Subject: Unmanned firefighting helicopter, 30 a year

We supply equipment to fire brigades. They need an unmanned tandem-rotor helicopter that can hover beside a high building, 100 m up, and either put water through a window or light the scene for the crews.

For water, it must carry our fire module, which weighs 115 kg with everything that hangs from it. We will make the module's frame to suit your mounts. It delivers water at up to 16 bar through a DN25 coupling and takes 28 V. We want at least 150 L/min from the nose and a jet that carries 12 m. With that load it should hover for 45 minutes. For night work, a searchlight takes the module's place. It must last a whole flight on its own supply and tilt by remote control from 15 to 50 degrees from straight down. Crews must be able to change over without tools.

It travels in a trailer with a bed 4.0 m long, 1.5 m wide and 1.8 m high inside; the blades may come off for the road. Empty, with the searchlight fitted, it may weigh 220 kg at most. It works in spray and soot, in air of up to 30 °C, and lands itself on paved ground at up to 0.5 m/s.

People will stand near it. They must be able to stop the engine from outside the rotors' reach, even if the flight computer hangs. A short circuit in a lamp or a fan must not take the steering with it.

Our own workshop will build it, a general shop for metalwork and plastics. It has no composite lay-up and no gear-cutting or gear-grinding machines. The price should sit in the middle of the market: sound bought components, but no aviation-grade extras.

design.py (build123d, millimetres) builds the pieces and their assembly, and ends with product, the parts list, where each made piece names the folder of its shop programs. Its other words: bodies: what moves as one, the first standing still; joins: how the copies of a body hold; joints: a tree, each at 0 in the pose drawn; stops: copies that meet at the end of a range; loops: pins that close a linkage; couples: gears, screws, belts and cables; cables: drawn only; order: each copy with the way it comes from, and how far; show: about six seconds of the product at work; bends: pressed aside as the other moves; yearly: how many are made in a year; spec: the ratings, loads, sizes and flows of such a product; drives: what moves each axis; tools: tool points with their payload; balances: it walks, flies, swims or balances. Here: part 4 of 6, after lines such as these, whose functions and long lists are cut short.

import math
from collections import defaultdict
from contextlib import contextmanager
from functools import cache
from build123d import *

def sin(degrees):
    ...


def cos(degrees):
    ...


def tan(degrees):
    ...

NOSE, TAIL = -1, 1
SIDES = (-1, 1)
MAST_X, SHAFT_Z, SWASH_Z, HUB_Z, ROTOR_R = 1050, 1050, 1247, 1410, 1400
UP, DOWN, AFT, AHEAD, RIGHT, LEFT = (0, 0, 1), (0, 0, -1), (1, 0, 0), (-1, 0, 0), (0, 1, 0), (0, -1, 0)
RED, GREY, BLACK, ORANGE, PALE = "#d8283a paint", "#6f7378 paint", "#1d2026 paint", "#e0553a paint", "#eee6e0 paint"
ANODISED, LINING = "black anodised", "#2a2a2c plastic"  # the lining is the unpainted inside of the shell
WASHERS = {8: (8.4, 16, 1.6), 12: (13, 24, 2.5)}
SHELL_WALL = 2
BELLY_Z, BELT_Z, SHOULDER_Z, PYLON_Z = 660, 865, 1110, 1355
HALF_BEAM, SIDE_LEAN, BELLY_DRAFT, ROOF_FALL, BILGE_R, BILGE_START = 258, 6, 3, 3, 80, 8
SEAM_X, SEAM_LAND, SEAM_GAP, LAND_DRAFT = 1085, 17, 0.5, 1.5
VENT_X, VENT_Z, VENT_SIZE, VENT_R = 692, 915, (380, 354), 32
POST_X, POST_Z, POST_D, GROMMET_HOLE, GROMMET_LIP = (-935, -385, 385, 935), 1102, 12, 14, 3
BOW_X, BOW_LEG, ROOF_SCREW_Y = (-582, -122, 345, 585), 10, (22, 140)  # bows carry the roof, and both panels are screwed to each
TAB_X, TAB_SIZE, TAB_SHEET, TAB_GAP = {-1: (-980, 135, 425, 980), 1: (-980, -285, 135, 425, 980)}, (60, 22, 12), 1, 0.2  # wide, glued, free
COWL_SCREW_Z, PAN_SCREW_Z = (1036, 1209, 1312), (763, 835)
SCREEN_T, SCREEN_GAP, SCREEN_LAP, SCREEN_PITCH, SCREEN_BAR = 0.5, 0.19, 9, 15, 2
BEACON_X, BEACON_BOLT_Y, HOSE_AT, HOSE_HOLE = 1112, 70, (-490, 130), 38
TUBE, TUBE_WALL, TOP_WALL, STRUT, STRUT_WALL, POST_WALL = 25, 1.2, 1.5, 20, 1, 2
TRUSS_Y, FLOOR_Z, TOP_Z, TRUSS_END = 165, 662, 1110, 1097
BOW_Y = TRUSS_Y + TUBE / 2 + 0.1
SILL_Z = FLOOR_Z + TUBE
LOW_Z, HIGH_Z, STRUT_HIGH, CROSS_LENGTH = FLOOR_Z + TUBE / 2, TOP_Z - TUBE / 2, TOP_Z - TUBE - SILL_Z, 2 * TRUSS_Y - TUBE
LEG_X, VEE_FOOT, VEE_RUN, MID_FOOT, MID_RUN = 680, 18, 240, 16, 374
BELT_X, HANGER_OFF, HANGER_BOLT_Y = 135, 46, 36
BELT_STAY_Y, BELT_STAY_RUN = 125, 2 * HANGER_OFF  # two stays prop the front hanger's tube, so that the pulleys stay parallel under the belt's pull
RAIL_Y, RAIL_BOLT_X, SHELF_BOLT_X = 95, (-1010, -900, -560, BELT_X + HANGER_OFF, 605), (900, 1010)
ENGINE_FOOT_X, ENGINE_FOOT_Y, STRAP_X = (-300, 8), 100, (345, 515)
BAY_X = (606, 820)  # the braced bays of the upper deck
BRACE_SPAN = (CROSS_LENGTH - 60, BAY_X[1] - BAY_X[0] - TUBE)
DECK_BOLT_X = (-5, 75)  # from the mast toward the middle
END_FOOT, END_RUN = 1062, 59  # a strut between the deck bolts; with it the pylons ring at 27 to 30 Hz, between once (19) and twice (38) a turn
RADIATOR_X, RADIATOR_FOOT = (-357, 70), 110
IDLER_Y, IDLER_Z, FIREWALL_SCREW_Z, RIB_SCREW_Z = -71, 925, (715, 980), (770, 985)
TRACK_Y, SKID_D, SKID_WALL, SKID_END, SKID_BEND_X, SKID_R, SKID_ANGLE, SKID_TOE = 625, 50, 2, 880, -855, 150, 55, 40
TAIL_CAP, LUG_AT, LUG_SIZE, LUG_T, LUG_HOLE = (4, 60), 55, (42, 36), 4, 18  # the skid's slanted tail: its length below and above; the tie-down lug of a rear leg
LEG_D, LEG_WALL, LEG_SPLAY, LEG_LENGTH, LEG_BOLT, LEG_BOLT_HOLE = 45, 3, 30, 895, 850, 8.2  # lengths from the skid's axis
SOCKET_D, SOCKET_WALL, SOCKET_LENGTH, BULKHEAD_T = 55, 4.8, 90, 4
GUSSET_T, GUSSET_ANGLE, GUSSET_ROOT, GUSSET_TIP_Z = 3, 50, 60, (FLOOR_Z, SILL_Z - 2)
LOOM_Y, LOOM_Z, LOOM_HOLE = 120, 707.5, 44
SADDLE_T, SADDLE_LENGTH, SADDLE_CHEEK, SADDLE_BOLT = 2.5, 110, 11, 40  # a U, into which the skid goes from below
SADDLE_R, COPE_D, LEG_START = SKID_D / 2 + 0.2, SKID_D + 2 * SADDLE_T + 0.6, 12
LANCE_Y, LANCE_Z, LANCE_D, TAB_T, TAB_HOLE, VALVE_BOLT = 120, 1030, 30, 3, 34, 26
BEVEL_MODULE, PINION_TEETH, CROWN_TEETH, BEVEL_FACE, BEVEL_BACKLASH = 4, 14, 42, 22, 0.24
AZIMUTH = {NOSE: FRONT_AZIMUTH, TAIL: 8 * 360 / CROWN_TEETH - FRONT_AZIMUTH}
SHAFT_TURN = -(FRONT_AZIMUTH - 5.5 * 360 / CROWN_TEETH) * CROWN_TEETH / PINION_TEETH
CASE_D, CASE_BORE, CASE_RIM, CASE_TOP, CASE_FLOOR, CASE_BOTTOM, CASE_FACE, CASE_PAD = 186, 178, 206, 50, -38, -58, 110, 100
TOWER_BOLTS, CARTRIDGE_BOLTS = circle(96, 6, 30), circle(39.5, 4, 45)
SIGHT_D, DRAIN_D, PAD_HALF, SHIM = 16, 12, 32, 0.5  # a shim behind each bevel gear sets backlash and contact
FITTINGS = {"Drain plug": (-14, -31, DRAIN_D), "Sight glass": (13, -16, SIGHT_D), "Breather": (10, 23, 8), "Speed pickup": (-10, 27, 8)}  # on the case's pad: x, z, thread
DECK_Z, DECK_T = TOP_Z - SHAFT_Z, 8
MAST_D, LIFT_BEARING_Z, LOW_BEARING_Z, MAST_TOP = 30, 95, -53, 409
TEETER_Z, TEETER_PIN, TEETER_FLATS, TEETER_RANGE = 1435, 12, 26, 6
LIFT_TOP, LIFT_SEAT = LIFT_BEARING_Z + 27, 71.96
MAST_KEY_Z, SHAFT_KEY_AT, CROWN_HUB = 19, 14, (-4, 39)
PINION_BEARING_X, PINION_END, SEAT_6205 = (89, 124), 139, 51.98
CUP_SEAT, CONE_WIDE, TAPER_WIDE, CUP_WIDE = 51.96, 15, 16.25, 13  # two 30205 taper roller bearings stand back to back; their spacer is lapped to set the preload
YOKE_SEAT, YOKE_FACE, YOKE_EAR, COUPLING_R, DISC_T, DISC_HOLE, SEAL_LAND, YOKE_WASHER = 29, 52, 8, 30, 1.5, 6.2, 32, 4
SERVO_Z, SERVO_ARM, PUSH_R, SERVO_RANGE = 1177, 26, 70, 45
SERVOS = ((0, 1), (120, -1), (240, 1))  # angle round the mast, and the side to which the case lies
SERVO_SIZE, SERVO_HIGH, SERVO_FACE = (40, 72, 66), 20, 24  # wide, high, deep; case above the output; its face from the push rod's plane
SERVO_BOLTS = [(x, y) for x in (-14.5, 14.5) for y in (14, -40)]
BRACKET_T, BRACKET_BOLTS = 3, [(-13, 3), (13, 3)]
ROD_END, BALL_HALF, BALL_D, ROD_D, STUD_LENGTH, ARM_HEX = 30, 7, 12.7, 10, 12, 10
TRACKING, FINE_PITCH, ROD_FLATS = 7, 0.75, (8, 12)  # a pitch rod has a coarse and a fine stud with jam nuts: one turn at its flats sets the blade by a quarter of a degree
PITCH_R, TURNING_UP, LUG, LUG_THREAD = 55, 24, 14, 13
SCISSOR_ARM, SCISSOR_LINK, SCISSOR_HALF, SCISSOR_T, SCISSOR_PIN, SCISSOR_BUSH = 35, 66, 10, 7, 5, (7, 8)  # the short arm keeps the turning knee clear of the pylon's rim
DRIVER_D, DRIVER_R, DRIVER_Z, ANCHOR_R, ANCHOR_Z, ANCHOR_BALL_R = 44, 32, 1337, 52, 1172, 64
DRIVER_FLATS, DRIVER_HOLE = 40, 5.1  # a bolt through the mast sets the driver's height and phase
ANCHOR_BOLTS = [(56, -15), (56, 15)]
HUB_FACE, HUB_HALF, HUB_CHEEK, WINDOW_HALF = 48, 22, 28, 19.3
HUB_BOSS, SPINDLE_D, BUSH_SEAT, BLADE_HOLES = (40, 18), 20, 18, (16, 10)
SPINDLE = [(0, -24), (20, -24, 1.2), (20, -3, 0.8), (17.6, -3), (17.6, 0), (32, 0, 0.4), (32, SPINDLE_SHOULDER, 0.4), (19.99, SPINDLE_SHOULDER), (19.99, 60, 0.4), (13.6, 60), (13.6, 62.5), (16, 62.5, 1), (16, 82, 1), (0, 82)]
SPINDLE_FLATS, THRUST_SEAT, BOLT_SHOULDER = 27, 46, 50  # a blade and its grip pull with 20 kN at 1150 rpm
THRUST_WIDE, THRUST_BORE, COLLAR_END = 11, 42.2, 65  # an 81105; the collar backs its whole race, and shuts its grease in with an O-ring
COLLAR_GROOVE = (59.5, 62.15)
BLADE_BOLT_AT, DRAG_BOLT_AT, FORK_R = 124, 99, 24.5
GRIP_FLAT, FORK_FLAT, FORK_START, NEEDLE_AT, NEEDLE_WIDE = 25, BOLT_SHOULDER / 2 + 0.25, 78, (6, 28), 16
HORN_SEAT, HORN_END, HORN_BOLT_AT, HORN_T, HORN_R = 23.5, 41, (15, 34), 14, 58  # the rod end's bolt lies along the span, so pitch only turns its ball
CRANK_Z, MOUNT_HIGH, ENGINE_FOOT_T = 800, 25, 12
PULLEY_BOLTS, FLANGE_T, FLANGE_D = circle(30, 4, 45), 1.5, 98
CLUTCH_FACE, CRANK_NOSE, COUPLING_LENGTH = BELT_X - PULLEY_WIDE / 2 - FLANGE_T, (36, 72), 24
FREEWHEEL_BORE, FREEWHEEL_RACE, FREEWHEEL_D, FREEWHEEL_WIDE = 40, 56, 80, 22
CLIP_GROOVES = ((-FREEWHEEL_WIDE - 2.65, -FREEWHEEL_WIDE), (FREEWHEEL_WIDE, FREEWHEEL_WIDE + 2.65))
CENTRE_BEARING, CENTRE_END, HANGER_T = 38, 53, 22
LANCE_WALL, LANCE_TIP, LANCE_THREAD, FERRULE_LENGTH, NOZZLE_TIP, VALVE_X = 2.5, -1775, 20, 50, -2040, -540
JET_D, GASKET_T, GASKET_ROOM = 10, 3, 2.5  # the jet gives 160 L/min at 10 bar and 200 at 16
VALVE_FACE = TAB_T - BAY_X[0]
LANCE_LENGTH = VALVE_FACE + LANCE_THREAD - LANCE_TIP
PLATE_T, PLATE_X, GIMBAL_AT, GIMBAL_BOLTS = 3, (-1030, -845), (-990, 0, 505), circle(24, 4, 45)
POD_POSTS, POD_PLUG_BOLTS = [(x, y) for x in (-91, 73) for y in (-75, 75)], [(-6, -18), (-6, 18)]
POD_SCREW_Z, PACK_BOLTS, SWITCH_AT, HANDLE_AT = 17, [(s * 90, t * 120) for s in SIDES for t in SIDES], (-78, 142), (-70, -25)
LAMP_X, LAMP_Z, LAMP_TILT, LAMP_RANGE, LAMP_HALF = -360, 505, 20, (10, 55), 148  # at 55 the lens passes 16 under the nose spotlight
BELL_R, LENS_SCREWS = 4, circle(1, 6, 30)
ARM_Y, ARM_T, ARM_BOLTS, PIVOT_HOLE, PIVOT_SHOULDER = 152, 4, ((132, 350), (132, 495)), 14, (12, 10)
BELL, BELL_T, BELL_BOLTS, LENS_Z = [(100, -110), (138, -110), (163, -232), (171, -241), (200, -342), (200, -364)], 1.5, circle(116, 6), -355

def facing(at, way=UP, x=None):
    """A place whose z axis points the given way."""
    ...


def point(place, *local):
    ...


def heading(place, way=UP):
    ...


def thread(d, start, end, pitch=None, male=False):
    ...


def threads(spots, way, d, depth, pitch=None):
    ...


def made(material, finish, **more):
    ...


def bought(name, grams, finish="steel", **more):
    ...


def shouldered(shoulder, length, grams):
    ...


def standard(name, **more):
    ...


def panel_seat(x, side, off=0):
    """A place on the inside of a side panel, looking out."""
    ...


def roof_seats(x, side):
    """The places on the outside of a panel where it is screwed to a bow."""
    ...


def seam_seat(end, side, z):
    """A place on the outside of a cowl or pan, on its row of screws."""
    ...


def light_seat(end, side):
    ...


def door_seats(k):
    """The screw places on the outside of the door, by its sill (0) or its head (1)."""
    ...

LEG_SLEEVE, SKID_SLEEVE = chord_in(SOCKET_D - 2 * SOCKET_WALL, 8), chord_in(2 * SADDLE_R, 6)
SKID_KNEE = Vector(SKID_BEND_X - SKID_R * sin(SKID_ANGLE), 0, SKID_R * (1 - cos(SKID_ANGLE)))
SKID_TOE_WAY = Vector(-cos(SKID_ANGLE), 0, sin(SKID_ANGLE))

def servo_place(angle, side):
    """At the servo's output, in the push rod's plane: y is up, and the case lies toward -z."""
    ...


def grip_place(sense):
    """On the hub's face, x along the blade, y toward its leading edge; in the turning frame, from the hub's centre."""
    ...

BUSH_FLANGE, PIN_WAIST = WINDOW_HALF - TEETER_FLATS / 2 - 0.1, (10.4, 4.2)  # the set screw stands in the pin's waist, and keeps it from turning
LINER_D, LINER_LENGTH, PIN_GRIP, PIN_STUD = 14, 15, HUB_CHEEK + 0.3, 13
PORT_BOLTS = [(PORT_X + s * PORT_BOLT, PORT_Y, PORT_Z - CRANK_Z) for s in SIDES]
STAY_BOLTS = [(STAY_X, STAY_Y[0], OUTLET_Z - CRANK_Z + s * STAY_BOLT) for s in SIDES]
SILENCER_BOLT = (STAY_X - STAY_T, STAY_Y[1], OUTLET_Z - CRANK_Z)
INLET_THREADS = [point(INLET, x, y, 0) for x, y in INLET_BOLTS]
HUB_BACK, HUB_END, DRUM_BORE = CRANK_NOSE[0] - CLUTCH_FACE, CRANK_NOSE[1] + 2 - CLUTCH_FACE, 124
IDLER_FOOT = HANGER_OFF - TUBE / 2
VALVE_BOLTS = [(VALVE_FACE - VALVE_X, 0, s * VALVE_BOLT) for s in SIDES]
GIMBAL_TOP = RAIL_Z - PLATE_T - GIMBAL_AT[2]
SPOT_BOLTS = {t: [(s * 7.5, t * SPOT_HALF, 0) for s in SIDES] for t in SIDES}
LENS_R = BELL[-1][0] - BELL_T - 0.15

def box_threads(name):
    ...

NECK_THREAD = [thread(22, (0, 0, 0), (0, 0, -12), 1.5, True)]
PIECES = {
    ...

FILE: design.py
    "Skid sleeve": made("aluminium 6061-T6", "aluminium"),
    "Skid plug": bought("rubber tube plug 50 x 2", 16, "black rubber", material="rubber EPDM"),
    "Skid tail": made("PA12", "black plastic"),
    "Hose coupling": bought("hose coupling DN25 40 bar, breakaway, with tube clip 45", 320, "black paint", material="aluminium 6061-T6"),
    "Leg bolt": standard("ISO4762 M8x70"),
    "Saddle bolt": standard("ISO7380 M6x65"),
    "Lock nut M5": standard("ISO7040 M5"),
    "Lock nut M6": standard("ISO7040 M6"),
    "Lock nut M8": standard("ISO7040 M8"),
    "Lock nut M10": standard("ISO7040 M10"),
    "Gear case": made("aluminium 6061-T6", "aluminium"),
    "Mast tower": made("aluminium 6061-T6", "aluminium"),
    "Pinion cartridge": made("aluminium 6061-T6", "aluminium"),
    "Deck plate": made("aluminium 7075-T6", "aluminium"),
    "Mast": made("alloy steel 42CrMo4", "steel", threads=[thread(30, (0, 0, -15), (0, 0, CROWN_HUB[0]), 1.5, True)]),
    "Crown gear": made("case-hardening steel 16MnCr5", "steel"),
    "Bevel pinion": made("case-hardening steel 16MnCr5", "steel"),
    "Inner spacer": made("steel C45", "steel"),
    "Crown shim": bought("shim ring DIN 988 32x45x0.5", 3),
    "Pinion shim": bought("shim ring 25x32x0.5", 1),
    "Shaft yoke": made("alloy steel 42CrMo4", "zinc steel"),
    "Mast key": bought("parallel key DIN 6885 A 10x8x36", 21, material="steel C45"),
    "Shaft key": bought("parallel key DIN 6885 A 6x6x25", 6, material="steel C45"),
    "Bearing 6205 inner": standard("BEARING 6205"),
    "Bearing 6205 outer": standard("BEARING 6205"),
    "Taper bearing inner": bought("taper roller bearing 30205, 25x52x16.25", 100),
    "Taper bearing outer": bought("taper roller bearing 30205, 25x52x16.25", 50),
    "Lift bearing inner": bought("sealed double-row angular contact ball bearing 3207-2RS, 35x72x27", 150),
    "Lift bearing outer": bought("sealed double-row angular contact ball bearing 3207-2RS, 35x72x27", 290),
    "Mast circlip": bought("circlip DIN 471 35x1.5", 4, "blackened steel", material="spring steel", flexible=True),
    "Tower circlip": bought("circlip DIN 472 72x2.5", 18, "blackened steel", material="spring steel", flexible=True),
    "Mast seal": bought("lip seal 35x62x7 FKM", 22, "brown rubber", material="rubber FKM"),
    "Pinion seal": bought("lip seal 32x52x7 FKM", 14, "brown rubber", material="rubber FKM"),
    "Tower O-ring": standard("ORING 174x2", material="rubber FKM"),
    "Cartridge O-ring": standard("ORING 60x2", material="rubber FKM"),
    "Mast nut": bought("shaft nut KM6, M30x1.5, with locking patch", 43, threads=[thread(30, (0, 0, 0), (0, 0, 7), 1.5)]),
    "Yoke washer": bought("hardened washer EN 14399-6 16, 17x30x4", 15, "zinc steel"),
    "Shaft nut": bought("all-metal lock nut ISO 10513 M16x1.5, class 10", 34, "zinc steel", threads=[thread(16, (0, 0, 0), (0, 0, 16.4), 1.5)]),
    "Sight glass": bought("oil sight glass M16x1.5 with sealing ring", 14, "brass", threads=[thread(SIGHT_D, (0, 0, 0), (0, 0, -12), 1.5, True)]),
    "Drain plug": bought("magnetic drain plug M12x1.5 with sealing ring", 20, threads=[thread(DRAIN_D, (0, 0, 0), (0, 0, -12), 1.5, True)]),
    "Breather": bought("filler and breather plug M8 with sealing ring", 8, "brass", threads=[thread(8, (0, 0, 0), (0, 0, -10), male=True)]),
    "Speed pickup": bought("Hall speed pickup M8 with sealing ring, 5 V", 15, threads=[thread(8, (0, 0, 0), (0, 0, -14), male=True)]),
    "Tower screw": standard("ISO7380 M6x30"),
    "Cartridge screw": standard("ISO4762 M6x20"),
    "Deck bolt": standard("ISO4762 M10x50"),
    "Servo case": bought("brushless servo 28 V 5 A, 25 N m, steel gears, absolute sensor", 480, "black paint", threads=threads([(x, y, -SERVO_FACE) for x, y in SERVO_BOLTS], UP, 4, 10)),
    "Servo output": bought("brushless servo 28 V 5 A, 25 N m, steel gears, absolute sensor", 40, threads=threads([(0, 0, -7.1)], UP, 6, 13.9)),
    "Servo bracket": made("structural steel S355", "zinc steel"),
    "Servo arm": made("aluminium 7075-T6", "aluminium"),
    "Servo screw": standard("ISO7380 M4x10"),
    "Arm screw": standard("ISO7045 M6x10"),
    "Bracket screw": standard("ISO4762 M5x8"),
    "Anchor screw": standard("ISO4762 M5x10"),
    "Rod end ball": bought("rod end M6 female, wide ball", 6),
    "Rod end eye": bought("rod end M6 female, wide ball", 18, threads=threads([(ROD_END, 0, 0)], AFT, 6, 15)),
    "Fine rod end ball": bought("rod end M6x0.75 female, wide ball", 6),
    "Fine rod end eye": bought("rod end M6x0.75 female, wide ball", 18, threads=threads([(ROD_END, 0, 0)], AFT, 6, 15, FINE_PITCH)),
    "Rod end screw": standard("ISO4762 M6x25"),
    "Push rod": made("stainless steel 303", "stainless steel"),
    "Pitch rod": made("stainless steel 303", "stainless steel"),
    "Jam nut": standard("ISO4035 M6"),
    "Fine jam nut": standard("ISO4035 M6x0.75"),
    "Swash ball inner": bought("spherical plain bearing 30x47x22, lined to slide", 70),
    "Swash ball outer": bought("spherical plain bearing 30x47x22, lined to slide", 70),
    "Swash bearing inner": bought("sealed ball bearing 6911-2RS, 55x80x13", 65),
    "Swash bearing outer": bought("sealed ball bearing 6911-2RS, 55x80x13", 120),
    "Ring circlip": bought("circlip DIN 471 55x2", 10, "blackened steel", material="spring steel", flexible=True),
    "Bore circlip": bought("circlip DIN 472 80x2.5", 20, "blackened steel", material="spring steel", flexible=True),
    "Turning ring": made("aluminium 7075-T6", "aluminium"),
    "Fixed ring": made("aluminium 7075-T6", "aluminium"),
    "Scissor arm": made("aluminium 7075-T6", "aluminium"),
    "Scissor link": made("stainless steel 303", "stainless steel"),
    "Scissor driver": made("aluminium 7075-T6", "aluminium"),
    "Scissor anchor": made("aluminium 7075-T6", "aluminium"),
    "Scissor bush": bought("plain bush 5x7x8", 1, "bronze", material="sintered bronze"),
    "Scissor pin": bought("clevis pin 5x23 with groove", 4, "stainless steel", material="stainless steel 303"),
    "Pin clip": standard("DIN6799 4"),
    "Driver bolt": standard("ISO4762 M5x50"),
    "Rotor hub": made("aluminium 7075-T6", ANODISED),
    "Teeter bush": made("phosphor bronze", "bronze"),
    "Teeter liner": bought("PTFE-lined plain bush 12x14x15, runs dry", 5, "bronze", material="sintered bronze"),
    "Teeter pin": made("case-hardening steel 16MnCr5", "steel", threads=[thread(8, (0, 0, -PIN_GRIP - PIN_STUD), (0, 0, -PIN_GRIP - 2), male=True)]),
    "Teeter stop": bought("polyurethane tube 38x30, 55 long, 90 Shore A", 29, "black rubber", material="TPU"),
    "Teeter set screw": standard("ISO4026 M8x20"),

    "Blade spindle": made("case-hardening steel 16MnCr5", "steel", threads=[thread(SPINDLE_D, (0, 0, SPINDLE[0][1]), (0, 0, -3), 1.5, True)]),
    "Blade grip": made("aluminium 7075-T6", ANODISED),
    "Pitch horn": made("aluminium 7075-T6", ANODISED),
    "Horn screw": standard("ISO4762 M5x16"),
    "Needle bearing": bought("sealed drawn-cup needle bearing HK2016", 19),
    "Grip spacer": made("aluminium 6061-T6", "aluminium"),
    "Thrust bearing seat": bought("roller thrust bearing 81105, 25x42x11", 37),
    "Thrust bearing washer": bought("roller thrust bearing 81105, 25x42x11", 18),
    "Thrust collar": made("alloy steel 42CrMo4", "zinc steel"),
    "Collar O-ring": standard("ORING 38x2", material="rubber NBR"),
    # A blade is laid up in a mould by a blade maker, with a carbon spar wrapped round both root bushes and a weight in its nose
    "Rotor blade": bought("carbon and glass epoxy rotor blade 1268 x 135, balanced at 25% of the chord, with reamed steel root bushes and erosion tape, in matched pairs", 1700, PALE),
    "Blade bolt": shouldered(BLADE_HOLES[0], BOLT_SHOULDER, 128),
    "Drag bolt": shouldered(BLADE_HOLES[1], BOLT_SHOULDER, 45),
    "Washer M12": standard("ISO7089 M12"),
    "Lock nut M12": standard("ISO7040 M12"),
    "Engine": bought("two-stroke twin petrol motor 55 kW, liquid-cooled, injected, with starter, crank sensor and 28 V 1.4 kW generator", 28900, "aluminium", material="aluminium A356",
                     threads=threads(PORT_BOLTS, LEFT, 8, 18) + threads(STAY_BOLTS, AHEAD, 8, 17) + threads(INLET_THREADS, RIGHT, 6, 14)),
    "Engine crank": bought("two-stroke twin petrol motor 55 kW, liquid-cooled, injected, with starter, crank sensor and 28 V 1.4 kW generator", 2100, threads=[thread(28, (CRANK_NOSE[0], 0, 0), (CRANK_NOSE[1], 0, 0), 1.5, True)]),
    # The clutch is drawn engaged; its thread on the crank is of the hand that the drive tightens
    "Clutch": bought("centrifugal clutch 100 N m with flexible rubber coupling", 1500, threads=threads([(0, 0, HUB_BACK)], DOWN, 28, HUB_END - HUB_BACK, 1.5)),
    "Clutch drum": bought("centrifugal clutch 100 N m with flexible rubber coupling", 1100),
    "Clutch coupling": bought("centrifugal clutch 100 N m with flexible rubber coupling", 600, "black rubber", threads=threads([(x, y, 0) for x, y in PULLEY_BOLTS], UP, 6, 16)),
    "Throttle body": bought("electronic throttle body 44 mm with gear motor 28 V 2 A and two position sensors", 620, "aluminium", material="aluminium A356"),
    "Throttle plate": bought("electronic throttle body 44 mm with gear motor 28 V 2 A and two position sensors", 40, "brass"),
    "Exhaust": bought("tuned two-stroke exhaust with gasket, silencer, insulating jacket and heat shields", 3900, "blackened steel", material="stainless steel 304", threads=threads([SILENCER_BOLT], AFT, 8, 17)),
    "Exhaust stay": made("stainless steel 304", "stainless steel"),
    "Air filter": bought("air filter, 50 neck with clip", 250, "black rubber", material="silicone"),
    "Rubber mount": bought("bobbin mount 35x25, M8 stud and thread", 50, "black rubber", threads=[thread(8, (0, 0, 0), (0, 0, -20), male=True), thread(8, (0, 0, MOUNT_HIGH), (0, 0, MOUNT_HIGH - 14))]),
    "Engine screw": standard("ISO4762 M8x25"),
    "Short screw M8": standard("ISO7380 M8x16"),
    "Small pulley": made("aluminium 7075-T6", "aluminium"),
    "Large pulley": made("aluminium 7075-T6", "aluminium"),
    "Belt flange": made("stainless steel 304", "stainless steel"),
    "Pulley screw": standard("ISO4762 M6x70"),
    "Pilot bearing inner": bought("sealed ball bearing 6005-2RS C4, 25x47x12", 28),
    "Pilot bearing outer": bought("sealed ball bearing 6005-2RS C4, 25x47x12", 52),
    "Pilot pin": made("structural steel S355", "steel"),
    "Pilot bridge": made("structural steel S355", BLACK),
    "Bridge screw": standard("ISO4762 M8x40"),
    "Toothed belt": bought("toothed belt 904-8M-50, carbon cord", 220, "black rubber", material="rubber CR"),
    "Tensioner hub": bought("eccentric belt tensioner roller 60x54", 180, threads=threads([(0, 0, IDLER_FOOT)], UP, 8, 20)),
    "Tensioner roller": bought("eccentric belt tensioner roller 60x54", 260),
    "Tensioner screw": standard("ISO4762 M8x40"),
    "Centre shaft": made("alloy steel 42CrMo4", "steel"),
    # The freewheels are drawn locked; when the engine stops they let shaft and rotors run on
    "Freewheel": bought("sealed sprag freewheel with ball bearing and two keyways CSK40PP, 325 N m", 330),
    "Freewheel race": bought("sealed sprag freewheel with ball bearing and two keyways CSK40PP, 325 N m", 170),
    "Freewheel spacer": made("steel C45", "steel"),
    "Freewheel key": bought("parallel key DIN 6885 A 12x8x40", 28, material="steel C45"),
    "Pulley key": bought("parallel key DIN 6885-3 A 10x6x40", 18, material="steel C45"),
    "Shaft hanger": made("aluminium 6061-T6", "aluminium"),
    "Hanger screw": standard("ISO4762 M8x40"),
    "Coupling disc": made("stainless spring steel 301", "stainless steel"),
    "Tube yoke": made("structural steel S355", BLACK),
    "Front drive tube": made("structural steel S355", BLACK),
    "Rear drive tube": made("structural steel S355", BLACK),
    "Coupling bolt": standard("ISO4762 M6x20"),
    "Fuel tank": made("HDPE", "#e8e4d8 plastic"),
    "Tank pad": bought("rubber channel 25 x 3, 260 long", 65, "black rubber", material="rubber NBR"),
    "Tank strap": bought("webbing strap 25 wide with tensioning buckle and two end plates for M8", 110, "black plastic", material="fabric"),
    "Filler neck": bought("fuel filler hose 50 bore with clip and vented cap", 260, "black rubber", material="rubber NBR"),
    "Fuel pump": bought("in-tank fuel pump 28 V 60 W with filter, regulator and level sender", 420, "black plastic", material="acetal (POM)"),
    "Pump seal": bought("tank grommet 50 x 3.5, bore 42", 10, "black rubber", material="rubber NBR"),
    "Firewall": made("stainless steel 304", "stainless steel"),
    "Sheet screw": standard("TAPPING 4.2x13"),
    "Radiator": bought("radiator 360x250x50 with brushless fan motor 28 V 200 W", 3300, "black paint", material="aluminium 3003-H14"),
    "Radiator fan": bought("radiator 360x250x50 with brushless fan motor 28 V 200 W", 250, "black plastic", material="PA6-GF30"),
    "Lance": made("aluminium 6061-T6", RED, threads=[thread(30, (0, 0, z), (0, 0, z + LANCE_THREAD + 2), 1.5, True) for z in (0, LANCE_LENGTH - LANCE_THREAD - 2)]),
    "Ferrule": made("aluminium 6061-T6", "aluminium", threads=[thread(30, (0, 0, 0), (0, 0, LANCE_THREAD), 1.5), thread(22, (0, 0, FERRULE_LENGTH - 3), (0, 0, 31), 1.5)]),
    "Nozzle": made("aluminium 6061-T6", ANODISED, threads=[thread(22, (0, 0, -15), (0, 0, -3), 1.5, True)]),
    "Lance gasket": bought("flat seal 30x24x3", 1, "black rubber", material="rubber EPDM"),
    "Nozzle O-ring": standard("ORING 19x1.8", material="rubber EPDM"),
    "Fire valve body": bought("ball valve DN25 40 bar with gear motor 28 V 1 A, 4 s", 950, "stainless steel", threads=threads(VALVE_BOLTS, AHEAD, 6, 12) + threads([(VALVE_FACE - VALVE_X, 0, 0)], AHEAD, 30, LANCE_THREAD + GASKET_ROOM, 1.5)),
    "Fire valve ball": bought("ball valve DN25 40 bar with gear motor 28 V 1 A, 4 s", 130, "stainless steel"),
    "Screw M6x12": standard("ISO7380 M6x12"),
    "Screw M6x16": standard("ISO7380 M6x16"),
    "Screw M5x12": standard("ISO7380 M5x12"),
    "Screw M4x10": standard("ISO7380 M4x10"),
    "Payload rail": made("aluminium 6061-T6", ANODISED),
    "Rail sleeve": made("aluminium 6061-T6", "aluminium"),
    "Belly spacer": made("aluminium 6061-T6", "aluminium"),
    "Belly washer": bought("wide washer ISO 7093 8, 8.4x24x2", 6, "stainless steel", material="stainless steel 304"),
    "Rail bolt": standard("ISO7380 M8x70"),
    "Shelf bolt": standard("ISO7380 M8x45"),
    "Washer M8": standard("ISO7089 M8"),
    "Height radar": bought("radar altimeter 24 GHz, 5 V 2 W", 220, "white plastic", material="ASA"),
    "Camera plate": made("aluminium 5052-H32", ANODISED),
    "Gimbal base": bought("camera gimbal with three brushless motors and slip ring, 28 V 20 W", 140, "black paint", threads=threads([(x, y, GIMBAL_TOP) for x, y in GIMBAL_BOLTS], UP, 4, 9)),
    "Gimbal arm": bought("camera gimbal with three brushless motors and slip ring, 28 V 20 W", 110, "black paint"),
    "Gimbal yoke": bought("camera gimbal with three brushless motors and slip ring, 28 V 20 W", 110, "black paint"),
    "Gimbal camera": bought("camera gimbal with three brushless motors and slip ring, 28 V 20 W", 240, "white paint"),
    "Spot hanger": made("aluminium 5052-H32", ANODISED),
    "Twin spotlight": bought("twin LED spotlight 28 V 120 W", 2600, "#2c313b paint", threads=[t for s in SIDES for t in threads(SPOT_BOLTS[s], (0, s, 0), 5, 14)]),
    "Pod hanger": made("aluminium 5052-H32", ANODISED),
    "Lock pin": bought("ball lock pin 10x30", 40, "stainless steel", material="stainless steel 303"),
    "Pod post": made("aluminium 6061-T6", ANODISED),
    "Post bolt": standard("ISO4762 M6x80"),
    "Pod plug": bought("keyed payload connector, 12 poles, 28 V 10 A", 160, "black plastic", threads=threads([(0, y, 0) for _, y in POD_PLUG_BOLTS], DOWN, 5, 12)),
    "Case lid": made("aluminium 5052-H32", BLACK),
    "Case floor": made("aluminium 5052-H32", BLACK),
    "Case front wall": made("aluminium 5052-H32", ORANGE),
    "Case rear wall": made("aluminium 5052-H32", ORANGE),
    "Clinch nut": standard("CLINCH M4"),
    "Case corner": made("aluminium 6063-T6", BLACK),
    "Lamp battery": bought("lithium battery 52 V 1.5 kWh in a metal case, with protection, thermistor, fuse, electronic switch and lamp driver", 10000, "black plastic", threads=threads([(*at, 0) for at in PACK_BOLTS], DOWN, 6, 14)),
    "Pod switch": standard("SWITCH rocker", finish="dark red plastic"),
    "Case handle": bought("bow handle 96, M5", 60, "stainless steel", threads=threads([(s * 48, 0, 0) for s in SIDES], DOWN, 5, 12)),
    "Left lamp arm": made("aluminium 5052-H32", "#2c313b paint"),
    "Right lamp arm": made("aluminium 5052-H32", "#2c313b paint"),
    "Lamp head": bought("LED searchlight head 52 V 600 W with heat sink and thermal cut-out", 6500, "#2c313b paint", material="aluminium A356",
                        threads=threads([(x, y, -110) for x, y in BELL_BOLTS], DOWN, 5, 12) + threads([(0, -LAMP_HALF, 0)], LEFT, 10, 18)),
    "Lamp bell": made("aluminium 3003-H14", "#2c313b paint", inside="aluminium"),
    "Lamp lens": bought("searchlight lens 397 with rim", 700, "clear", material="PC", threads=[thread(4, (LENS_R * x, LENS_R * y, LENS_Z), (188 * x, 188 * y, LENS_Z)) for x, y in LENS_SCREWS]),
    "Pivot bush": bought("flanged plain bush 12x14x5", 1, "grey plastic", material="acetal (POM)"),
    "Pivot screw": shouldered(*PIVOT_SHOULDER, 34),
    "Front shelf": made("aluminium 5052-H32", "aluminium"),
    "Rear shelf": made("aluminium 5052-H32", "aluminium"),
    "Power board": made("FR4", "green"),
    "Standoff": standard("STANDOFF M3x10"),
    "Board screw": standard("ISO7045 M3x6"),
    "Board hood": made("PA12", "dark grey plastic"),
    "Cable entry": bought("split cable entry 44 x 2.5 with eight sealing membranes, IP65", 10, "black rubber", material="rubber EPDM"),
    "Flight computer": bought("flight computer 5 V 6 W with two supply inputs, three inertial units, barometer and satellite receivers", 260, "aluminium", threads=box_threads("Flight computer")),
    "Radio": bought("command and video radio 28 V 12 W with antennas", 180, "black paint", threads=box_threads("Radio")),
    "Stop receiver": bought("radio stop receiver 28 V 1 W with antenna and breaking contact, for a hand-held stop button", 90, "yellow plastic", threads=box_threads("Stop receiver")),
    "Engine controller": bought("engine controller 28 V with speed governor, and throttle, ignition, injector, pump and starter outputs", 420, "aluminium", threads=box_threads("Engine controller")),
    "Buffer battery": bought("LiFePO4 battery 25.6 V 12 Ah with protection, thermistor, fuse and electronic switch", 3200, "black plastic", threads=box_threads("Buffer battery")),
    "Antenna": bought("satellite antenna on a stalk, M8", 110, "white plastic", threads=[thread(8, (0, 0, 0), (0, 0, -14), male=True)]),
    "Stop button": bought("emergency stop button 22 mm, two breaking contacts, 28 V 3 A", 60, "red plastic", material="PA6", threads=NECK_THREAD),
    "Main switch": bought("selector switch 22 mm, 28 V 3 A", 50, "black plastic", material="PA6", threads=NECK_THREAD),
    "Switch nut": bought("ring nut M22x1.5", 3, "black plastic", material="PA6", threads=[thread(22, (0, 0, 0), (0, 0, 8), 1.5)]),
}


# ---------------------------------------------------------------- assembly: every copy, in the order in which it is fitted

places, bodies, order, joins = defaultdict(list), defaultdict(list, frame=[]), [[]], []
joints, stops, bends, loops, couples, drives = [], [], [], [], [], []


def place(name, at, body="frame"):
    places[name].append(at)
    bodies[body].append(f"{name}-{len(places[name])}")
    return bodies[body][-1]


def step(names, way, travel, **more):
    order[-1].append({"put": names, **({"from": list(way), "travel": travel} if way else {}), **more})


def put(name, at, way=None, travel=60, body="frame", into=None, by=None, **more):
    """Fits one copy, which comes from the given way, or else down its own z axis; into and by name its join."""
    copy = place(name, at, body)
    step([copy], None if "path" in more or "in_place" in more else way or heading(at), travel, **more)
    for other in [into] if isinstance(into, str) else into or []:
        joins.append([copy, other, by])
    return copy


def put_all(name, spots, way, travel=30, body="frame", frame=Location(), aside=0):
    """Fits screws or nuts at several spots of one face; aside is how far they are brought in from their side of the aircraft first."""
    names = [place(name, frame * facing(p, way), body) for p in spots]
    if not aside:
        step(names, heading(frame, way), travel)
    for copy, at in zip(names if aside else (), places[name][-len(names):]):
        step([copy], None, 0, path=[[travel * v for v in heading(at)], [0, math.copysign(aside, at.position.Y), 0]])


def put_unit(name, parts, at, moving, way=None, travel=60, **more):
    """Fits a bought unit whose parts lie on different bodies."""
    names = [place(f"{name} {part}", at, body) for part, body in zip(parts, moving)]
    step(names, None if "path" in more else way or heading(at), travel, **more)
    return names


@contextmanager
def group(name, way, travel, **more):
    """What is fitted inside is built aside first, and then goes in as one."""
    order.append([])
    yield
    steps = order.pop()
    order[-1].append({"group": name, "steps": steps})
    step(["@" + name], way, travel, **more)


def joint(name, kind, on, at, axis, moves=None, **more):
    joints.append({"name": name, "type": kind, "on": on, "moves": moves or name, "at": list(at), "axis": list(axis), **more})


def copies(name, piece):
    return [at * piece for at in places[name]]


def put_screens_and_tabs(side, up, skin):
    """Glues them inside the belly (up is -1) or a panel (1)."""
    turn, lean = Rot(0, 0, 90 - 90 * side), SIDE_LEAN if up > 0 else -BELLY_DRAFT
    for end in SIDES:
        at = Pos(end * VENT_X, side * (HALF_BEAM - SHELL_WALL - SCREEN_GAP), BELT_Z) * turn * Rot(lean, 0, 0) * facing((0, 0, 0), LEFT, (up, 0, 0))
        put("Vent screen" if up > 0 else "Belly screen", at, travel=30, into=skin, by="glue")
    for x in TAB_X[side]:
        at = Pos(x + up * (TAB_SIZE[0] / 2 + 5), side * (HALF_BEAM - SHELL_WALL - TAB_GAP), BELT_Z) * turn * Rot((SIDE_LEAN - BELLY_DRAFT) / 2, 0, 0) * Rot(0, 90 + 90 * up, 0)
        put("Seam tab", at, (0, -side, 0), 20, into=skin, by="glue")


def fit_ribs_and_bows():
    for side in SIDES:
        for end in SIDES:
            put("Cowl rib", facing((end * SEAM_X, 0, 0), (side, 0, 0), (0, side, 0)), (end, 0, 0), 60)
            put_all("Rib screw", [(end * SEAM_X, side * (TRUSS_Y + STRUT / 2 - STRUT_WALL), z) for z in RIB_SCREW_Z], (0, -side, 0), 45)
    for x in BOW_X:
        put("Roof bow", facing((x, 0, 0), AFT, RIGHT), UP, 150)
    for side in SIDES:
        put_all("Rib screw", [(x, side * (BOW_Y + BOW_LEG), HIGH_Z) for x in BOW_X], (0, side, 0))


def close_shell():
    for side, name in zip(SIDES, ("Left panel", "Right panel")):
        lift = TAB_SIZE[2] + 3
        with group(name.lower(), None, 0, path=[[0, -side * lift * tan(SIDE_LEAN), lift], [0, 300 * side, 0]]):
            panel = put(name, Location())
            put_screens_and_tabs(side, 1, panel)
            for x in POST_X:
                put("Panel grommet", panel_seat(x, side), travel=15, into=panel, by="snap")
        for x in POST_X:
            put("Panel screw", panel_seat(x, side, SHELL_WALL + GROMMET_LIP), travel=25)
        for at in (at for x in BOW_X for at in roof_seats(x, side)):
            put("Seam screw", at * Pos(0, 0, 0.1), travel=20)
    for end, names in ((NOSE, ("Chin pan", "Nose cowl")), (TAIL, ("Tail pan", "Tail cowl"))):
        for name, upper in zip(names, (False, True)):
            with group(name.lower(), (end, 0, 0), 560 if name == "Nose cowl" else 80):
                cover = put(name, Location())
                for side in SIDES if upper else ():
                    put("Position light", light_seat(end, side), travel=20, into=cover, by="glue")
                if name == "Tail cowl":
                    for lug in ("Sill lug", "Head lug"):
                        put(lug, Location(), AHEAD, 30, into=cover, by="glue")
                    put("Tail door", Location(), AFT, 30)
                    for at in door_seats(0) + door_seats(1):
                        put("Seam screw", at * Pos(0, 0, 0.05), travel=20)
                if name == "Tail pan":
                    put("Light bar", Pos(BEACON_X, 0, BELLY_Z), DOWN)
                    put_all("Screw M5x12", [(BEACON_X, s * BEACON_BOLT_Y, FLOOR_Z) for s in SIDES], UP)
            for side in SIDES:
                for z in COWL_SCREW_Z if upper else PAN_SCREW_Z:
                    put("Seam screw", seam_seat(end, side, z) * Pos(0, 0, 0.1), travel=20)


def across(x, z):
    return Pos(x, 0, z) * Rot(0, 0, 90)


def between(a, b, edgewise):
    """The place of a mitred tube from a to b; edgewise is the direction in which it leans along the faces on which it stands."""
    a, b = Vector(a), Vector(b)
    along = (b - a).normalized()
    side = Vector(edgewise) * math.copysign(1, along.dot(Vector(edgewise)))
    return facing((a + b) / 2, along.cross(side), along)


def leg_place(x, side):
    return Pos(x, side * TRACK_Y, SKID_D / 2) * Rot(side * LEG_SPLAY, 0, 0)


def fit_truss():
    """TIG-welded in a jig: the two side trusses, joined by their cross tubes."""
    low = [put("Lower longeron", Pos(0, side * TRUSS_Y, LOW_Z)) for side in SIDES]
    for name, stations in (("Rail tube", RAIL_BOLT_X + SHELF_BOLT_X), ("Engine tube", ENGINE_FOOT_X), ("Cross tube", STRAP_X)):
        for x in stations:
            tube = put(name, across(x, LOW_Z), into=low, by="weld")
            for side in SIDES if name == "Rail tube" else ():
                put("Tube sleeve", Pos(x, side * RAIL_Y, SILL_Z), into=tube, by="weld")
    for end in SIDES:
        bulkhead = put("Leg bulkhead", Plane.YZ.offset(end * LEG_X - BULKHEAD_T / 2).location, UP, into=low, by="weld")
        for side, sill in zip(SIDES, low):
            at = leg_place(end * LEG_X, side)
            seat = put("Leg socket", at, (0, side, 0), into=bulkhead, by="weld")
            for s in SIDES:
                put("Socket gusset", at * Rot(0, 0, side * (s * GUSSET_ANGLE - 90)) * Rot(90, 0, 0), (s, 0, 0), into=[seat, sill], by="weld")
    webs, top = {side: [] for side in SIDES}, TOP_Z - TUBE
    for side, sill in zip(SIDES, low):
        y = side * TRUSS_Y
        for end in SIDES:
            for name, x, run in (("Vee diagonal", LEG_X + VEE_FOOT, VEE_RUN), ("Vee diagonal", LEG_X - VEE_FOOT, -VEE_RUN), ("Middle diagonal", MID_FOOT, MID_RUN), ("End diagonal", END_FOOT, -END_RUN)):
                webs[side].append(put(name, between((end * x, y, SILL_Z), (end * (x + run), y, top), AFT), (0, -side, 0), 120, into=sill, by="weld"))
            webs[side].append(put("End post", facing((end * SEAM_X, y, (SILL_Z + top) / 2), (0, side, 0), UP), UP, into=sill, by="weld"))
    high = [put("Upper longeron", Pos(0, side * TRUSS_Y, HIGH_Z), into=webs[side], by="weld") for side in SIDES]
    hangers = [put("Hanger tube", across(BELT_X + end * HANGER_OFF, HIGH_Z), into=high, by="weld") for end in SIDES]
    for side, hanger, longeron in zip(SIDES, hangers, high):
        post = put("Firewall post", facing((RAIL_BOLT_X[3], side * IDLER_Y, (SILL_Z + top) / 2), AFT, UP), into=[hangers[1], "Rail tube-4"], by="weld")
        for z in (CRANK_Z, IDLER_Z):
            put("Tube sleeve", facing((RAIL_BOLT_X[3] + TUBE / 2, side * IDLER_Y, z), AFT), into=post, by="weld")
        foot = Vector(RAIL_BOLT_X[3], side * BELT_STAY_Y, SILL_Z)
        put("Belt stay", between(foot, foot + (-BELT_STAY_RUN, 0, STRUT_HIGH), AFT), into=[hangers[0], "Rail tube-4"], by="weld", path=[[-150, 0, 0], [0, 0, 450]])
        for s in SIDES:
            put("Tube sleeve", Pos(BELT_X + side * HANGER_OFF, s * HANGER_BOLT_Y, TOP_Z), into=hanger, by="weld")
            for x in DECK_BOLT_X:
                put("Deck sleeve", Pos(s * (MAST_X - x), side * TRUSS_Y, TOP_Z), into=longeron, by="weld")
    for end in SIDES:
        bay = [put(name, across(end * x, HIGH_Z), into=high, by="weld") for name, x in zip(("Cross tube", "Antenna tube"), BAY_X)]
        reach = BRACE_SPAN[0] / 2
        put("Bay brace", between((end * (BAY_X[0] + TUBE / 2), -reach, HIGH_Z), (end * (BAY_X[1] - TUBE / 2), reach, HIGH_Z), RIGHT), UP, into=bay, by="weld")
        for tube, x in zip(bay, BAY_X) if end == NOSE else ():
            put("Lance tab", facing((-x, LANCE_Y, LANCE_Z), AFT, RIGHT), DOWN, into=tube, by="weld")
    for side, longeron in zip(SIDES, high):
        for x in POST_X:
            put("Panel post", panel_seat(x, side, -GROMMET_LIP), into=longeron, by="weld")
    for k, x in enumerate(ENGINE_FOOT_X):
        for side in SIDES:
            put("Rivet nut", Pos(x, side * ENGINE_FOOT_Y, SILL_Z), into=f"Engine tube-{k + 1}", by="crimp")
    for k, side in enumerate(SIDES):
        for s in SIDES:
            put("Loom grommet", facing((side * (LEG_X - BULKHEAD_T / 2), s * LOOM_Y, LOOM_Z), (side, 0, 0)), into=f"Leg bulkhead-{k + 1}", by="snap")
        put("Rivet nut", Pos(side * BAY_X[1], 0, TOP_Z), into=f"Antenna tube-{k + 1}", by="crimp")
        for x in STRAP_X:
            put("Rivet nut", Pos(x, side * TRUSS_Y, SILL_Z), into=low[k], by="crimp")
        for x in (x + end * RADIATOR_FOOT for x in RADIATOR_X for end in SIDES):
            put("Rivet nut", Pos(x, side * TRUSS_Y, TOP_Z), into=high[k], by="crimp")


def fit_landing_gear():
    for side in SIDES:
        for x in (-LEG_X, LEG_X):
            at = leg_place(x, side)
            with group(f"leg {len(places['Leg']) + 1}", heading(at, DOWN), 160):
                leg = put("Leg", at, into=put("Saddle", Pos(at.position)), by="weld")
                if x > 0:
                    put("Tie down lug", at * facing((-LEG_D / 2, -LUG_T / 2, LUG_AT), RIGHT, AHEAD), AHEAD, 30, into=leg, by="weld")
                if side > 0 > x:
                    put("Hose coupling", at, travel=LEG_LENGTH, into=leg, by="clamp")
                put_all("Leg sleeve", [(LEG_SLEEVE / 2, 0, LEG_BOLT)], AFT, 50, frame=at)
            put_all("Leg bolt", [(SOCKET_D / 2, 0, LEG_BOLT)], AFT, 70, frame=at)
            put_all("Lock nut M8", [(-SOCKET_D / 2, 0, LEG_BOLT)], AHEAD, frame=at)
        at, reach = Pos(0, side * TRACK_Y, SKID_D / 2), SADDLE_R + SADDLE_T
        stations = [end * LEG_X + s * SADDLE_BOLT for end in SIDES for s in SIDES]
        with group(f"skid {len(places['Skid']) + 1}", DOWN, 45):
            skid = put("Skid", at)
            put_all("Skid sleeve", [(x, SKID_SLEEVE / 2, 0) for x in stations], RIGHT, 55, frame=at)
        put("Skid plug", at * facing(SKID_KNEE + SKID_TOE_WAY * SKID_TOE, SKID_TOE_WAY), into=skid, by="press")
        put("Skid tail", at * Pos(SKID_END, 0, 0), AFT, into=skid, by="glue")
        put_all("Saddle bolt", [(x, side * reach, 0) for x in stations], (0, side, 0), 70, frame=at)
        put_all("Lock nut M6", [(x, -side * reach, 0) for x in stations], (0, -side, 0), frame=at)


END_NAME = {NOSE: "front", TAIL: "rear"}
SHAFT, PULLEY = "drive shaft", "large pulley"


def gearbox_place(end):
    return Pos(end * MAST_X, 0, SHAFT_Z) * Rot(0, 0, 90 + 90 * end)


def fitting_place(end, name):
    x, z, _ = FITTINGS[name]
    return gearbox_place(end) * facing((x, -CASE_PAD, z), LEFT)


def mast_place(end, z):
    return Pos(end * MAST_X, 0, z) * Rot(0, 0, AZIMUTH[end])


def on_shaft(x, way, turn=0):
    """A place on the drive shaft's axis, z along it; its x is upright but for the shaft's turn."""
    return Pos(x, 0, SHAFT_Z) * Rot(SHAFT_TURN + turn, 0, 0) * facing((0, 0, 0), (way, 0, 0), UP)


def put_bearing(name, at, inner, outer, way=None, travel=60, shaft=None, bore=None):
    rings = put_unit(name, ("inner", "outer"), at, (inner, outer), way, travel)
    joins.extend([ring, seat, "press"] for ring, seat in zip(rings, (shaft, bore)) if seat)
    return rings


def put_yoke(at):
    """Key, yoke, washer and nut on a shaft's end."""
    put("Shaft key", at * Pos(0, 0, SHAFT_KEY_AT), heading(at, AFT), 8, SHAFT)
    put("Shaft yoke", at, body=SHAFT)
    put("Yoke washer", at * Pos(0, 0, YOKE_SEAT), body=SHAFT)
    put("Shaft nut", at * Pos(0, 0, YOKE_SEAT + YOKE_WASHER), body=SHAFT)


def fit_gearbox(end):
    name, box, turning = END_NAME[end], gearbox_place(end), mast_place(end, SHAFT_Z)
    rotor, axis = f"{name} rotor", on_shaft(end * MAST_X, -end)
    with group(f"{name} gearbox", UP, 160):
        put("Gear case", box)
        for fitting in FITTINGS:
            put(fitting, fitting_place(end, fitting))
        with group(f"{name} pinion", heading(axis), 70):
            level = box * facing((0, 0, 0), AFT, UP)
            cartridge = put("Pinion cartridge", level)
            put("Cartridge O-ring", level * Pos(0, 0, 103.3), heading(axis, DOWN), 30)
            far = put_bearing("Taper bearing", axis * facing((0, 0, PINION_END), DOWN), SHAFT, "frame", heading(axis), bore=cartridge)
            put("Inner spacer", axis * Pos(0, 0, PINION_BEARING_X[0] + CONE_WIDE), heading(axis, DOWN), body=SHAFT)
            near = put_bearing("Taper bearing", axis * Pos(0, 0, PINION_BEARING_X[0]), SHAFT, "frame", heading(axis, DOWN), bore=cartridge)
            put("Pinion shim", axis * Pos(0, 0, PINION_BEARING_X[0] - SHIM), heading(axis, DOWN), 20, SHAFT)
            pinion = put("Bevel pinion", axis, heading(axis, DOWN), 110, SHAFT, [far[0], near[0]], "press")
            put("Pinion seal", axis * Pos(0, 0, 143), into=cartridge, by="press")
            put_yoke(axis * Pos(0, 0, PINION_END))
        put_all("Cartridge screw", [(CASE_FACE + 8, y, z) for y, z in CARTRIDGE_BOLTS], AFT, frame=box)
        with group(f"{name} mast", UP, 120):
            mast = put("Mast", turning, body=rotor)
            put("Crown shim", turning * Pos(0, 0, CROWN_HUB[1]), DOWN, 100, rotor)
            put("Mast key", turning * Pos(0, 0, MAST_KEY_Z), heading(turning, AFT), 20, rotor)
            crown = put("Crown gear", turning, DOWN, 100, rotor, mast, "press")
            put("Mast nut", turning * facing((0, 0, CROWN_HUB[0]), DOWN), body=rotor)
            put_bearing("Bearing 6205", box * Pos(0, 0, LOW_BEARING_Z), rotor, "frame", DOWN, 30, mast)
        with group(f"{name} tower", UP, 380):
            tower = put("Mast tower", box)
            put_bearing("Lift bearing", box * Pos(0, 0, LIFT_BEARING_Z), rotor, "frame", DOWN, 90, mast, tower)
            put("Tower circlip", box * Pos(0, 0, LIFT_BEARING_Z - 2.5), DOWN, 60, into=tower, by="snap")
            put("Tower O-ring", box * Pos(0, 0, 45.8), DOWN, 20)
        put("Mast circlip", turning * Pos(0, 0, LIFT_TOP), travel=300, body=rotor, into=mast, by="snap")
        put("Mast seal", box * Pos(0, 0, 127), travel=300, into=tower, by="press")
        put("Deck plate", box, travel=360)
        put_all("Tower screw", [(x, y, DECK_Z + DECK_T) for x, y in TOWER_BOLTS], UP, 35, frame=box)
    spots = [(x, s * TRUSS_Y) for x in DECK_BOLT_X for s in SIDES]
    put_all("Deck bolt", [(x, y, DECK_Z + DECK_T) for x, y in spots], UP, 55, frame=box)
    put_all("Lock nut M10", [(x, y, DECK_Z - TUBE) for x, y in spots], DOWN, frame=box, aside=150)
    joint(rotor, "hinge", "frame", turning.position, UP)
    ratio = CROWN_TEETH / PINION_TEETH
    couples.append({"follows": SHAFT, "drive": rotor, "ratio": -ratio, "between": [pinion, crown]} if end == NOSE else {"follows": rotor, "drive": SHAFT, "ratio": 1 / ratio, "between": [crown, pinion]})


def put_rod_end(seat, toward, body, ball_body, kind="Rod end"):
    """A rod end whose ball sits at seat, with its bolt along the seat's z; its shank points toward a point."""
    along, bolt = (Vector(toward) - seat.position).normalized(), Vector(heading(seat))
    eye = place(f"{kind} eye", facing(seat.position, bolt - along * bolt.dot(along), along), body)
    step([eye, place(f"{kind} ball", seat, ball_body)], -along, 20)


def fit_rod(name, piece, low, high, on, to, way):
    """A rod between two seats, from the body on to the body to."""
    a, b = low.position, high.position
    with group(name, way, 25):
        put(piece, facing((a + b) / 2, b - a), body=name)
        for nut, here, there in (("Jam nut", a, b), ("Fine jam nut", b, a)) if piece == "Pitch rod" else ():
            along = (there - here).normalized()
            put(nut, facing(here + along * ROD_END, along), -along, 20, name)
        put_rod_end(low, b, name, on)
        put_rod_end(high, a, name, to, "Fine rod end" if piece == "Pitch rod" else "Rod end")
    for seat, body in ((low, on), (high, to)):
        put("Rod end screw", seat * Pos(0, 0, BALL_HALF), travel=28, body=body)
    joint(name, "ball", on, a, (b - a).normalized())
    loops.append({"between": [name, to], "at": list(b), "axis": list((b - a).normalized()), "type": "ball"})


def put_scissor_pin(at, body):
    pin = put("Scissor pin", at, heading(at, DOWN), 28, body)
    put("Pin clip", at * Pos(0, 0, SCISSOR_HALF + 0.22), heading(at, (cos(117.5), sin(117.5), 0)), 10, body, pin, "snap")


def fit_scissor(name, frame, hinge, ball, on, to):
    """Arm and link in the x-z plane of frame, from a hinge to a ball; the knee points outward."""
    a, b = Vector(hinge[0], 0, hinge[1]), Vector(ball[0], 0, ball[1])
    span, along = (b - a).length, (b - a).normalized()
    reach = (SCISSOR_ARM ** 2 - SCISSOR_LINK ** 2 + span ** 2) / 2 / span
    knee = a + along * reach + Vector(along.Z, 0, -along.X) * math.copysign(math.sqrt(SCISSOR_ARM ** 2 - reach ** 2), along.Z)
    arm, link, side = f"{name} arm", f"{name} link", heading(frame, RIGHT)
    seat = frame * facing(b, RIGHT)
    with group(name, heading(frame, AFT), 30):
        eye = put("Scissor link", frame * facing(knee, b - knee, Vector(RIGHT).cross(b - knee)), body=link)
        put("Scissor bush", frame * facing(knee, RIGHT), travel=15, body=link, into=eye, by="press")
        put_rod_end(seat, point(frame, *knee), link, to)
        put("Scissor arm", frame * facing(a, RIGHT, knee - a), heading(frame, (a - knee).normalized()), 25, arm)
        put_scissor_pin(frame * facing(knee, RIGHT, AFT), arm)
    put_scissor_pin(frame * facing(a, RIGHT, AFT), arm)
    put("Rod end screw", seat * Pos(0, 0, BALL_HALF), travel=28, body=to)
    joint(arm, "hinge", on, point(frame, *a), side)
    joint(link, "hinge", arm, point(frame, *knee), side)
    loops.append({"between": [link, to], "at": list(seat.position), "axis": side, "type": "ball"})


def put_servo(at, body, way=None, travel=40):
    return put_unit("Servo", ("case", "output"), at, ("frame", body), way or heading(at, DOWN), travel)


def fit_controls(end):
    name, box, k = END_NAME[end], gearbox_place(end), (end + 3) // 2
    rotor, ball, turning, fixed = (f"{name} {part}" for part in ("rotor", "collective", "swashplate", "fixed ring"))
    swash, still = mast_place(end, SWASH_Z), box * Pos(0, 0, SWASH_Z - SHAFT_Z)
    outboard = box * Rot(0, 0, 180)
    anchor = put("Scissor anchor", outboard * Pos(0, 0, DECK_Z + DECK_T), travel=90)
    put("Scissor bush", outboard * facing((ANCHOR_R, 0, ANCHOR_Z - SHAFT_Z), RIGHT), travel=15, into=anchor, by="press")
    put_all("Anchor screw", [(x, y, DECK_Z + DECK_T + 5) for x, y in ANCHOR_BOLTS], UP, frame=outboard)
    for n, (angle, side) in enumerate(SERVOS, 1):
        at, arm = box * servo_place(angle, side), f"{name} servo {n}"
        with group(arm, UP, 90):
            put("Servo bracket", at)
            drives.append({"joint": arm, "by": put_servo(at, arm), "rated": 15, "peak": 25, "speed": 150, "brake": False})
            put_all("Servo screw", [(x, y, BRACKET_T - SERVO_FACE) for x, y in SERVO_BOLTS], UP, frame=at)
        put_all("Bracket screw", [(x, DECK_Z + DECK_T + BRACKET_T + SHAFT_Z - SERVO_Z, -t) for x, t in BRACKET_BOLTS], RIGHT, frame=at)
        put("Servo arm", at * Rot(0, 0, 90 + 90 * side), travel=15, body=arm)
        put("Arm screw", at * Pos(0, 0, -7), travel=15, body=arm)
        joint(arm, "hinge", "frame", at.position, heading(box * Rot(0, 0, angle), RIGHT), range=[-SERVO_RANGE, SERVO_RANGE])
    with group(f"{name} swashplate", UP, 230):
        outer = put("Fixed ring", still, body=fixed)
        rings = put_bearing("Swash bearing", swash * Pos(0, 0, -6.5), turning, fixed, bore=outer)
        put("Bore circlip", swash * Pos(0, 0, 6.5), travel=20, body=fixed, into=outer, by="snap")
        inner = put("Turning ring", swash, body=turning, into=rings[0], by="press")
        put("Ring circlip", swash * Pos(0, 0, -8.5), DOWN, 20, turning, inner, "snap")
        put_bearing("Swash ball", swash, ball, turning, DOWN, 30, bore=inner)
    joint(ball, "slide", rotor, swash.position, UP, range=[-19, 19])
    joint(turning, "ball", ball, swash.position, UP)
    joint(fixed, "hinge", turning, swash.position, UP)
    for n, (angle, side) in enumerate(SERVOS, 1):
        radial = box * Rot(0, 0, angle)
        fit_rod(f"{name} push rod {n}", "Push rod", radial * facing((PUSH_R, 0, SERVO_Z - SHAFT_Z), (0, -side, 0)), radial * facing((PUSH_R, 0, SWASH_Z - SHAFT_Z), AFT), f"{name} servo {n}", fixed, heading(radial, (0, -side, 0)))
    fit_scissor(f"{name} fixed scissor", outboard * Pos(0, 0, -SHAFT_Z), (ANCHOR_R, ANCHOR_Z), (ANCHOR_BALL_R, SWASH_Z), "frame", fixed)
    driver = mast_place(end, DRIVER_Z)
    collar = put("Scissor driver", driver, travel=130, body=rotor)
    put("Scissor bush", driver * facing((DRIVER_R, 0, 0), RIGHT), travel=15, body=rotor, into=collar, by="press")
    put("Driver bolt", driver * facing((0, DRIVER_FLATS / 2, 0), RIGHT), body=rotor)
    put("Lock nut M5", driver * facing((0, -DRIVER_FLATS / 2, 0), LEFT), travel=15, body=rotor)
    put("Teeter stop", driver * Pos(0, 0, 6), travel=120, body=rotor, into=f"Mast-{k}", by="press")
    fit_scissor(f"{name} turning scissor", mast_place(end, 0), (DRIVER_R, DRIVER_Z), (PITCH_R, SWASH_Z + TURNING_UP), rotor, turning)


def blade_places(end):
    return [(f"{END_NAME[end]} pitch {n}", mast_place(end, HUB_Z) * Rot(0, 0, turn) * grip_place(-end)) for n, turn in ((1, 0), (2, 180))]

def fit_head(end):
    name, centre, pivot = END_NAME[end], mast_place(end, HUB_Z), mast_place(end, TEETER_Z)
    rotor, teeter = f"{name} rotor", f"{name} teeter"
    with group(f"{name} head", UP, 90):
        hub = put("Rotor hub", centre, body=teeter)
        for s in SIDES:
            seat = pivot * facing((0, s * (WINDOW_HALF - BUSH_FLANGE), 0), (0, s, 0))
            bush = put("Teeter bush", seat, body=teeter, into=hub, by="press", path=[heading(seat, (0, 0, -11)), [0, 0, 40]])
            put("Teeter liner", seat, travel=20, body=teeter, into=bush, by="press")
        for pitch, at in blade_places(end):
            along = at * facing((0, 0, 0), AFT, UP)
            put("Blade spindle", along, travel=30, body=teeter, into=hub, by="glue")  # screwed home to 180 N m with thread locker
            with group(f"{pitch} grip", heading(along), 80):
                grip = put("Blade grip", at, body=pitch)
                put("Needle bearing", along * Pos(0, 0, NEEDLE_AT[1]), heading(along, DOWN), 50, pitch, grip, "press")
                put("Grip spacer", along * Pos(0, 0, NEEDLE_AT[0] + NEEDLE_WIDE), heading(along, DOWN), 50, pitch)
                put("Needle bearing", along * Pos(0, 0, NEEDLE_AT[0]), heading(along, DOWN), 50, pitch, grip, "press")
            put_unit("Thrust bearing", ("seat", "washer"), along * Pos(0, 0, THRUST_SEAT), (pitch, teeter), travel=110)
            with group(f"{pitch} collar", heading(along), 110):
                put("Thrust collar", along, body=teeter)
                put("Collar O-ring", along * Pos(0, 0, sum(COLLAR_GROOVE) / 2), travel=10, body=teeter)
            put("Shaft nut", along * Pos(0, 0, COLLAR_END), travel=90, body=teeter)
            put("Pitch horn", at, heading(at, RIGHT), 30, pitch)
            put_all("Horn screw", [(x, HORN_SEAT + 10, 0) for x in HORN_BOLT_AT], RIGHT, body=pitch, frame=at)
    pin = pivot * facing((0, 0, 0), RIGHT)
    put("Teeter pin", pin, travel=75, body=rotor)
    put_all("Washer M8", [(0, 0, -PIN_GRIP)], DOWN, 20, rotor, pin)
    put_all("Lock nut M8", [(0, 0, -PIN_GRIP - WASHERS[8][2])], DOWN, 20, rotor, pin)
    put("Teeter set screw", pivot * Pos(0, 0, PIN_WAIST[0] / 2 + 19.99), travel=30, body=rotor)
    joint(teeter, "hinge", rotor, pivot.position, heading(pivot, RIGHT), range=[-TEETER_RANGE, TEETER_RANGE], holds_by="load")
    bumper = f"Teeter stop-{(end + 3) // 2}"
    stops.extend({"joint": teeter, "at": s * TEETER_RANGE, "between": [hub, bumper]} for s in SIDES)
    bends.append([bumper, hub])
    for pitch, at in blade_places(end):
        joint(pitch, "hinge", teeter, at.position, heading(at, (-end, 0, 0)))
        high = at * facing((-HUB_FACE, HORN_R, 0), AHEAD)
        side = math.copysign(1, Vector(heading(at, RIGHT)).dot(Vector(heading(centre, RIGHT))))
        low = mast_place(end, SWASH_Z) * facing((0, side * PITCH_R, TURNING_UP), (0, side, 0))
        fit_rod(f"{pitch} rod", "Pitch rod", low, high, f"{name} swashplate", pitch, heading(low))


def fit_blades(end):
    for pitch, at in blade_places(end):
        put("Rotor blade", at * Pos(-HUB_FACE, 0, 0), heading(at, AFT), 80, pitch)
        for bolt, d, x in (("Blade bolt", 12, BLADE_BOLT_AT), ("Drag bolt", 8, DRAG_BOLT_AT)):
            put_all(bolt, [(x, 0, -end * FORK_FLAT)], (0, 0, -end), 75, pitch, at)
            put_all(f"Washer M{d}", [(x, 0, end * FORK_FLAT)], (0, 0, end), 20, pitch, at)
            put_all(f"Lock nut M{d}", [(x, 0, end * (FORK_FLAT + WASHERS[d][2]))], (0, 0, end), 20, pitch, at)


def put_hanger(end, shaft):
    with group(f"{END_NAME[end]} hanger", (end, 0, 0), 70):
        hanger = put("Shaft hanger", facing((BELT_X + end * (HANGER_OFF - HANGER_T / 2), 0, SHAFT_Z), (end, 0, 0), UP))
        put_bearing("Bearing 6205", on_shaft(BELT_X + end * CENTRE_BEARING, end), SHAFT, "frame", (-end, 0, 0), 30, shaft, hanger)
    put_yoke(on_shaft(BELT_X + end * CENTRE_END, end))


def fit_centre_shaft():
    """The endless belt is hung over the large pulley before the rear hanger closes its way."""
    middle = on_shaft(BELT_X, 1)
    with group("centre shaft", None, 0, path=[[0, 0, -52], [-300, 0, 0], [0, 0, 450]]):
        shaft = put("Centre shaft", middle, body=SHAFT)
        put("Freewheel key", middle, heading(middle, AFT), 10, SHAFT)
        with group("pulley and freewheels", AHEAD, 140):
            large = put("Large pulley", middle, body=PULLEY)
            put("Bore circlip", middle * Pos(0, 0, CLIP_GROOVES[1][0]) * Rot(0, 0, 180), AFT, 20, PULLEY, large, "snap")
            for z in (0, -FREEWHEEL_WIDE):
                rings = [place(name, middle * Pos(0, 0, z), body) for name, body in (("Freewheel", PULLEY), ("Freewheel race", SHAFT))]
                step(rings, AHEAD, 60)
                joins.extend([ring, seat, "press"] for ring, seat in zip(rings, (large, shaft)))
            put("Pulley key", middle, AHEAD, body=PULLEY)
            put("Bore circlip", middle * Pos(0, 0, CLIP_GROOVES[0][1] - 2.5) * Rot(0, 0, 180), AHEAD, 20, PULLEY, large, "snap")
        put("Freewheel spacer", middle, AHEAD, 90, SHAFT)
        put_hanger(NOSE, shaft)
        put("Toothed belt", Pos(BELT_X, 0, 0), AFT, 140)
        put_hanger(TAIL, shaft)
    put_all("Hanger screw", [(BELT_X + end * HANGER_OFF, s * HANGER_BOLT_Y, TOP_Z) for end in SIDES for s in SIDES], UP, 45)
    joint(SHAFT, "hinge", "frame", (0, 0, SHAFT_Z), AFT)
    joint("freewheel", "hinge", SHAFT, (BELT_X, 0, SHAFT_Z), AFT, PULLEY, holds_by=rings)
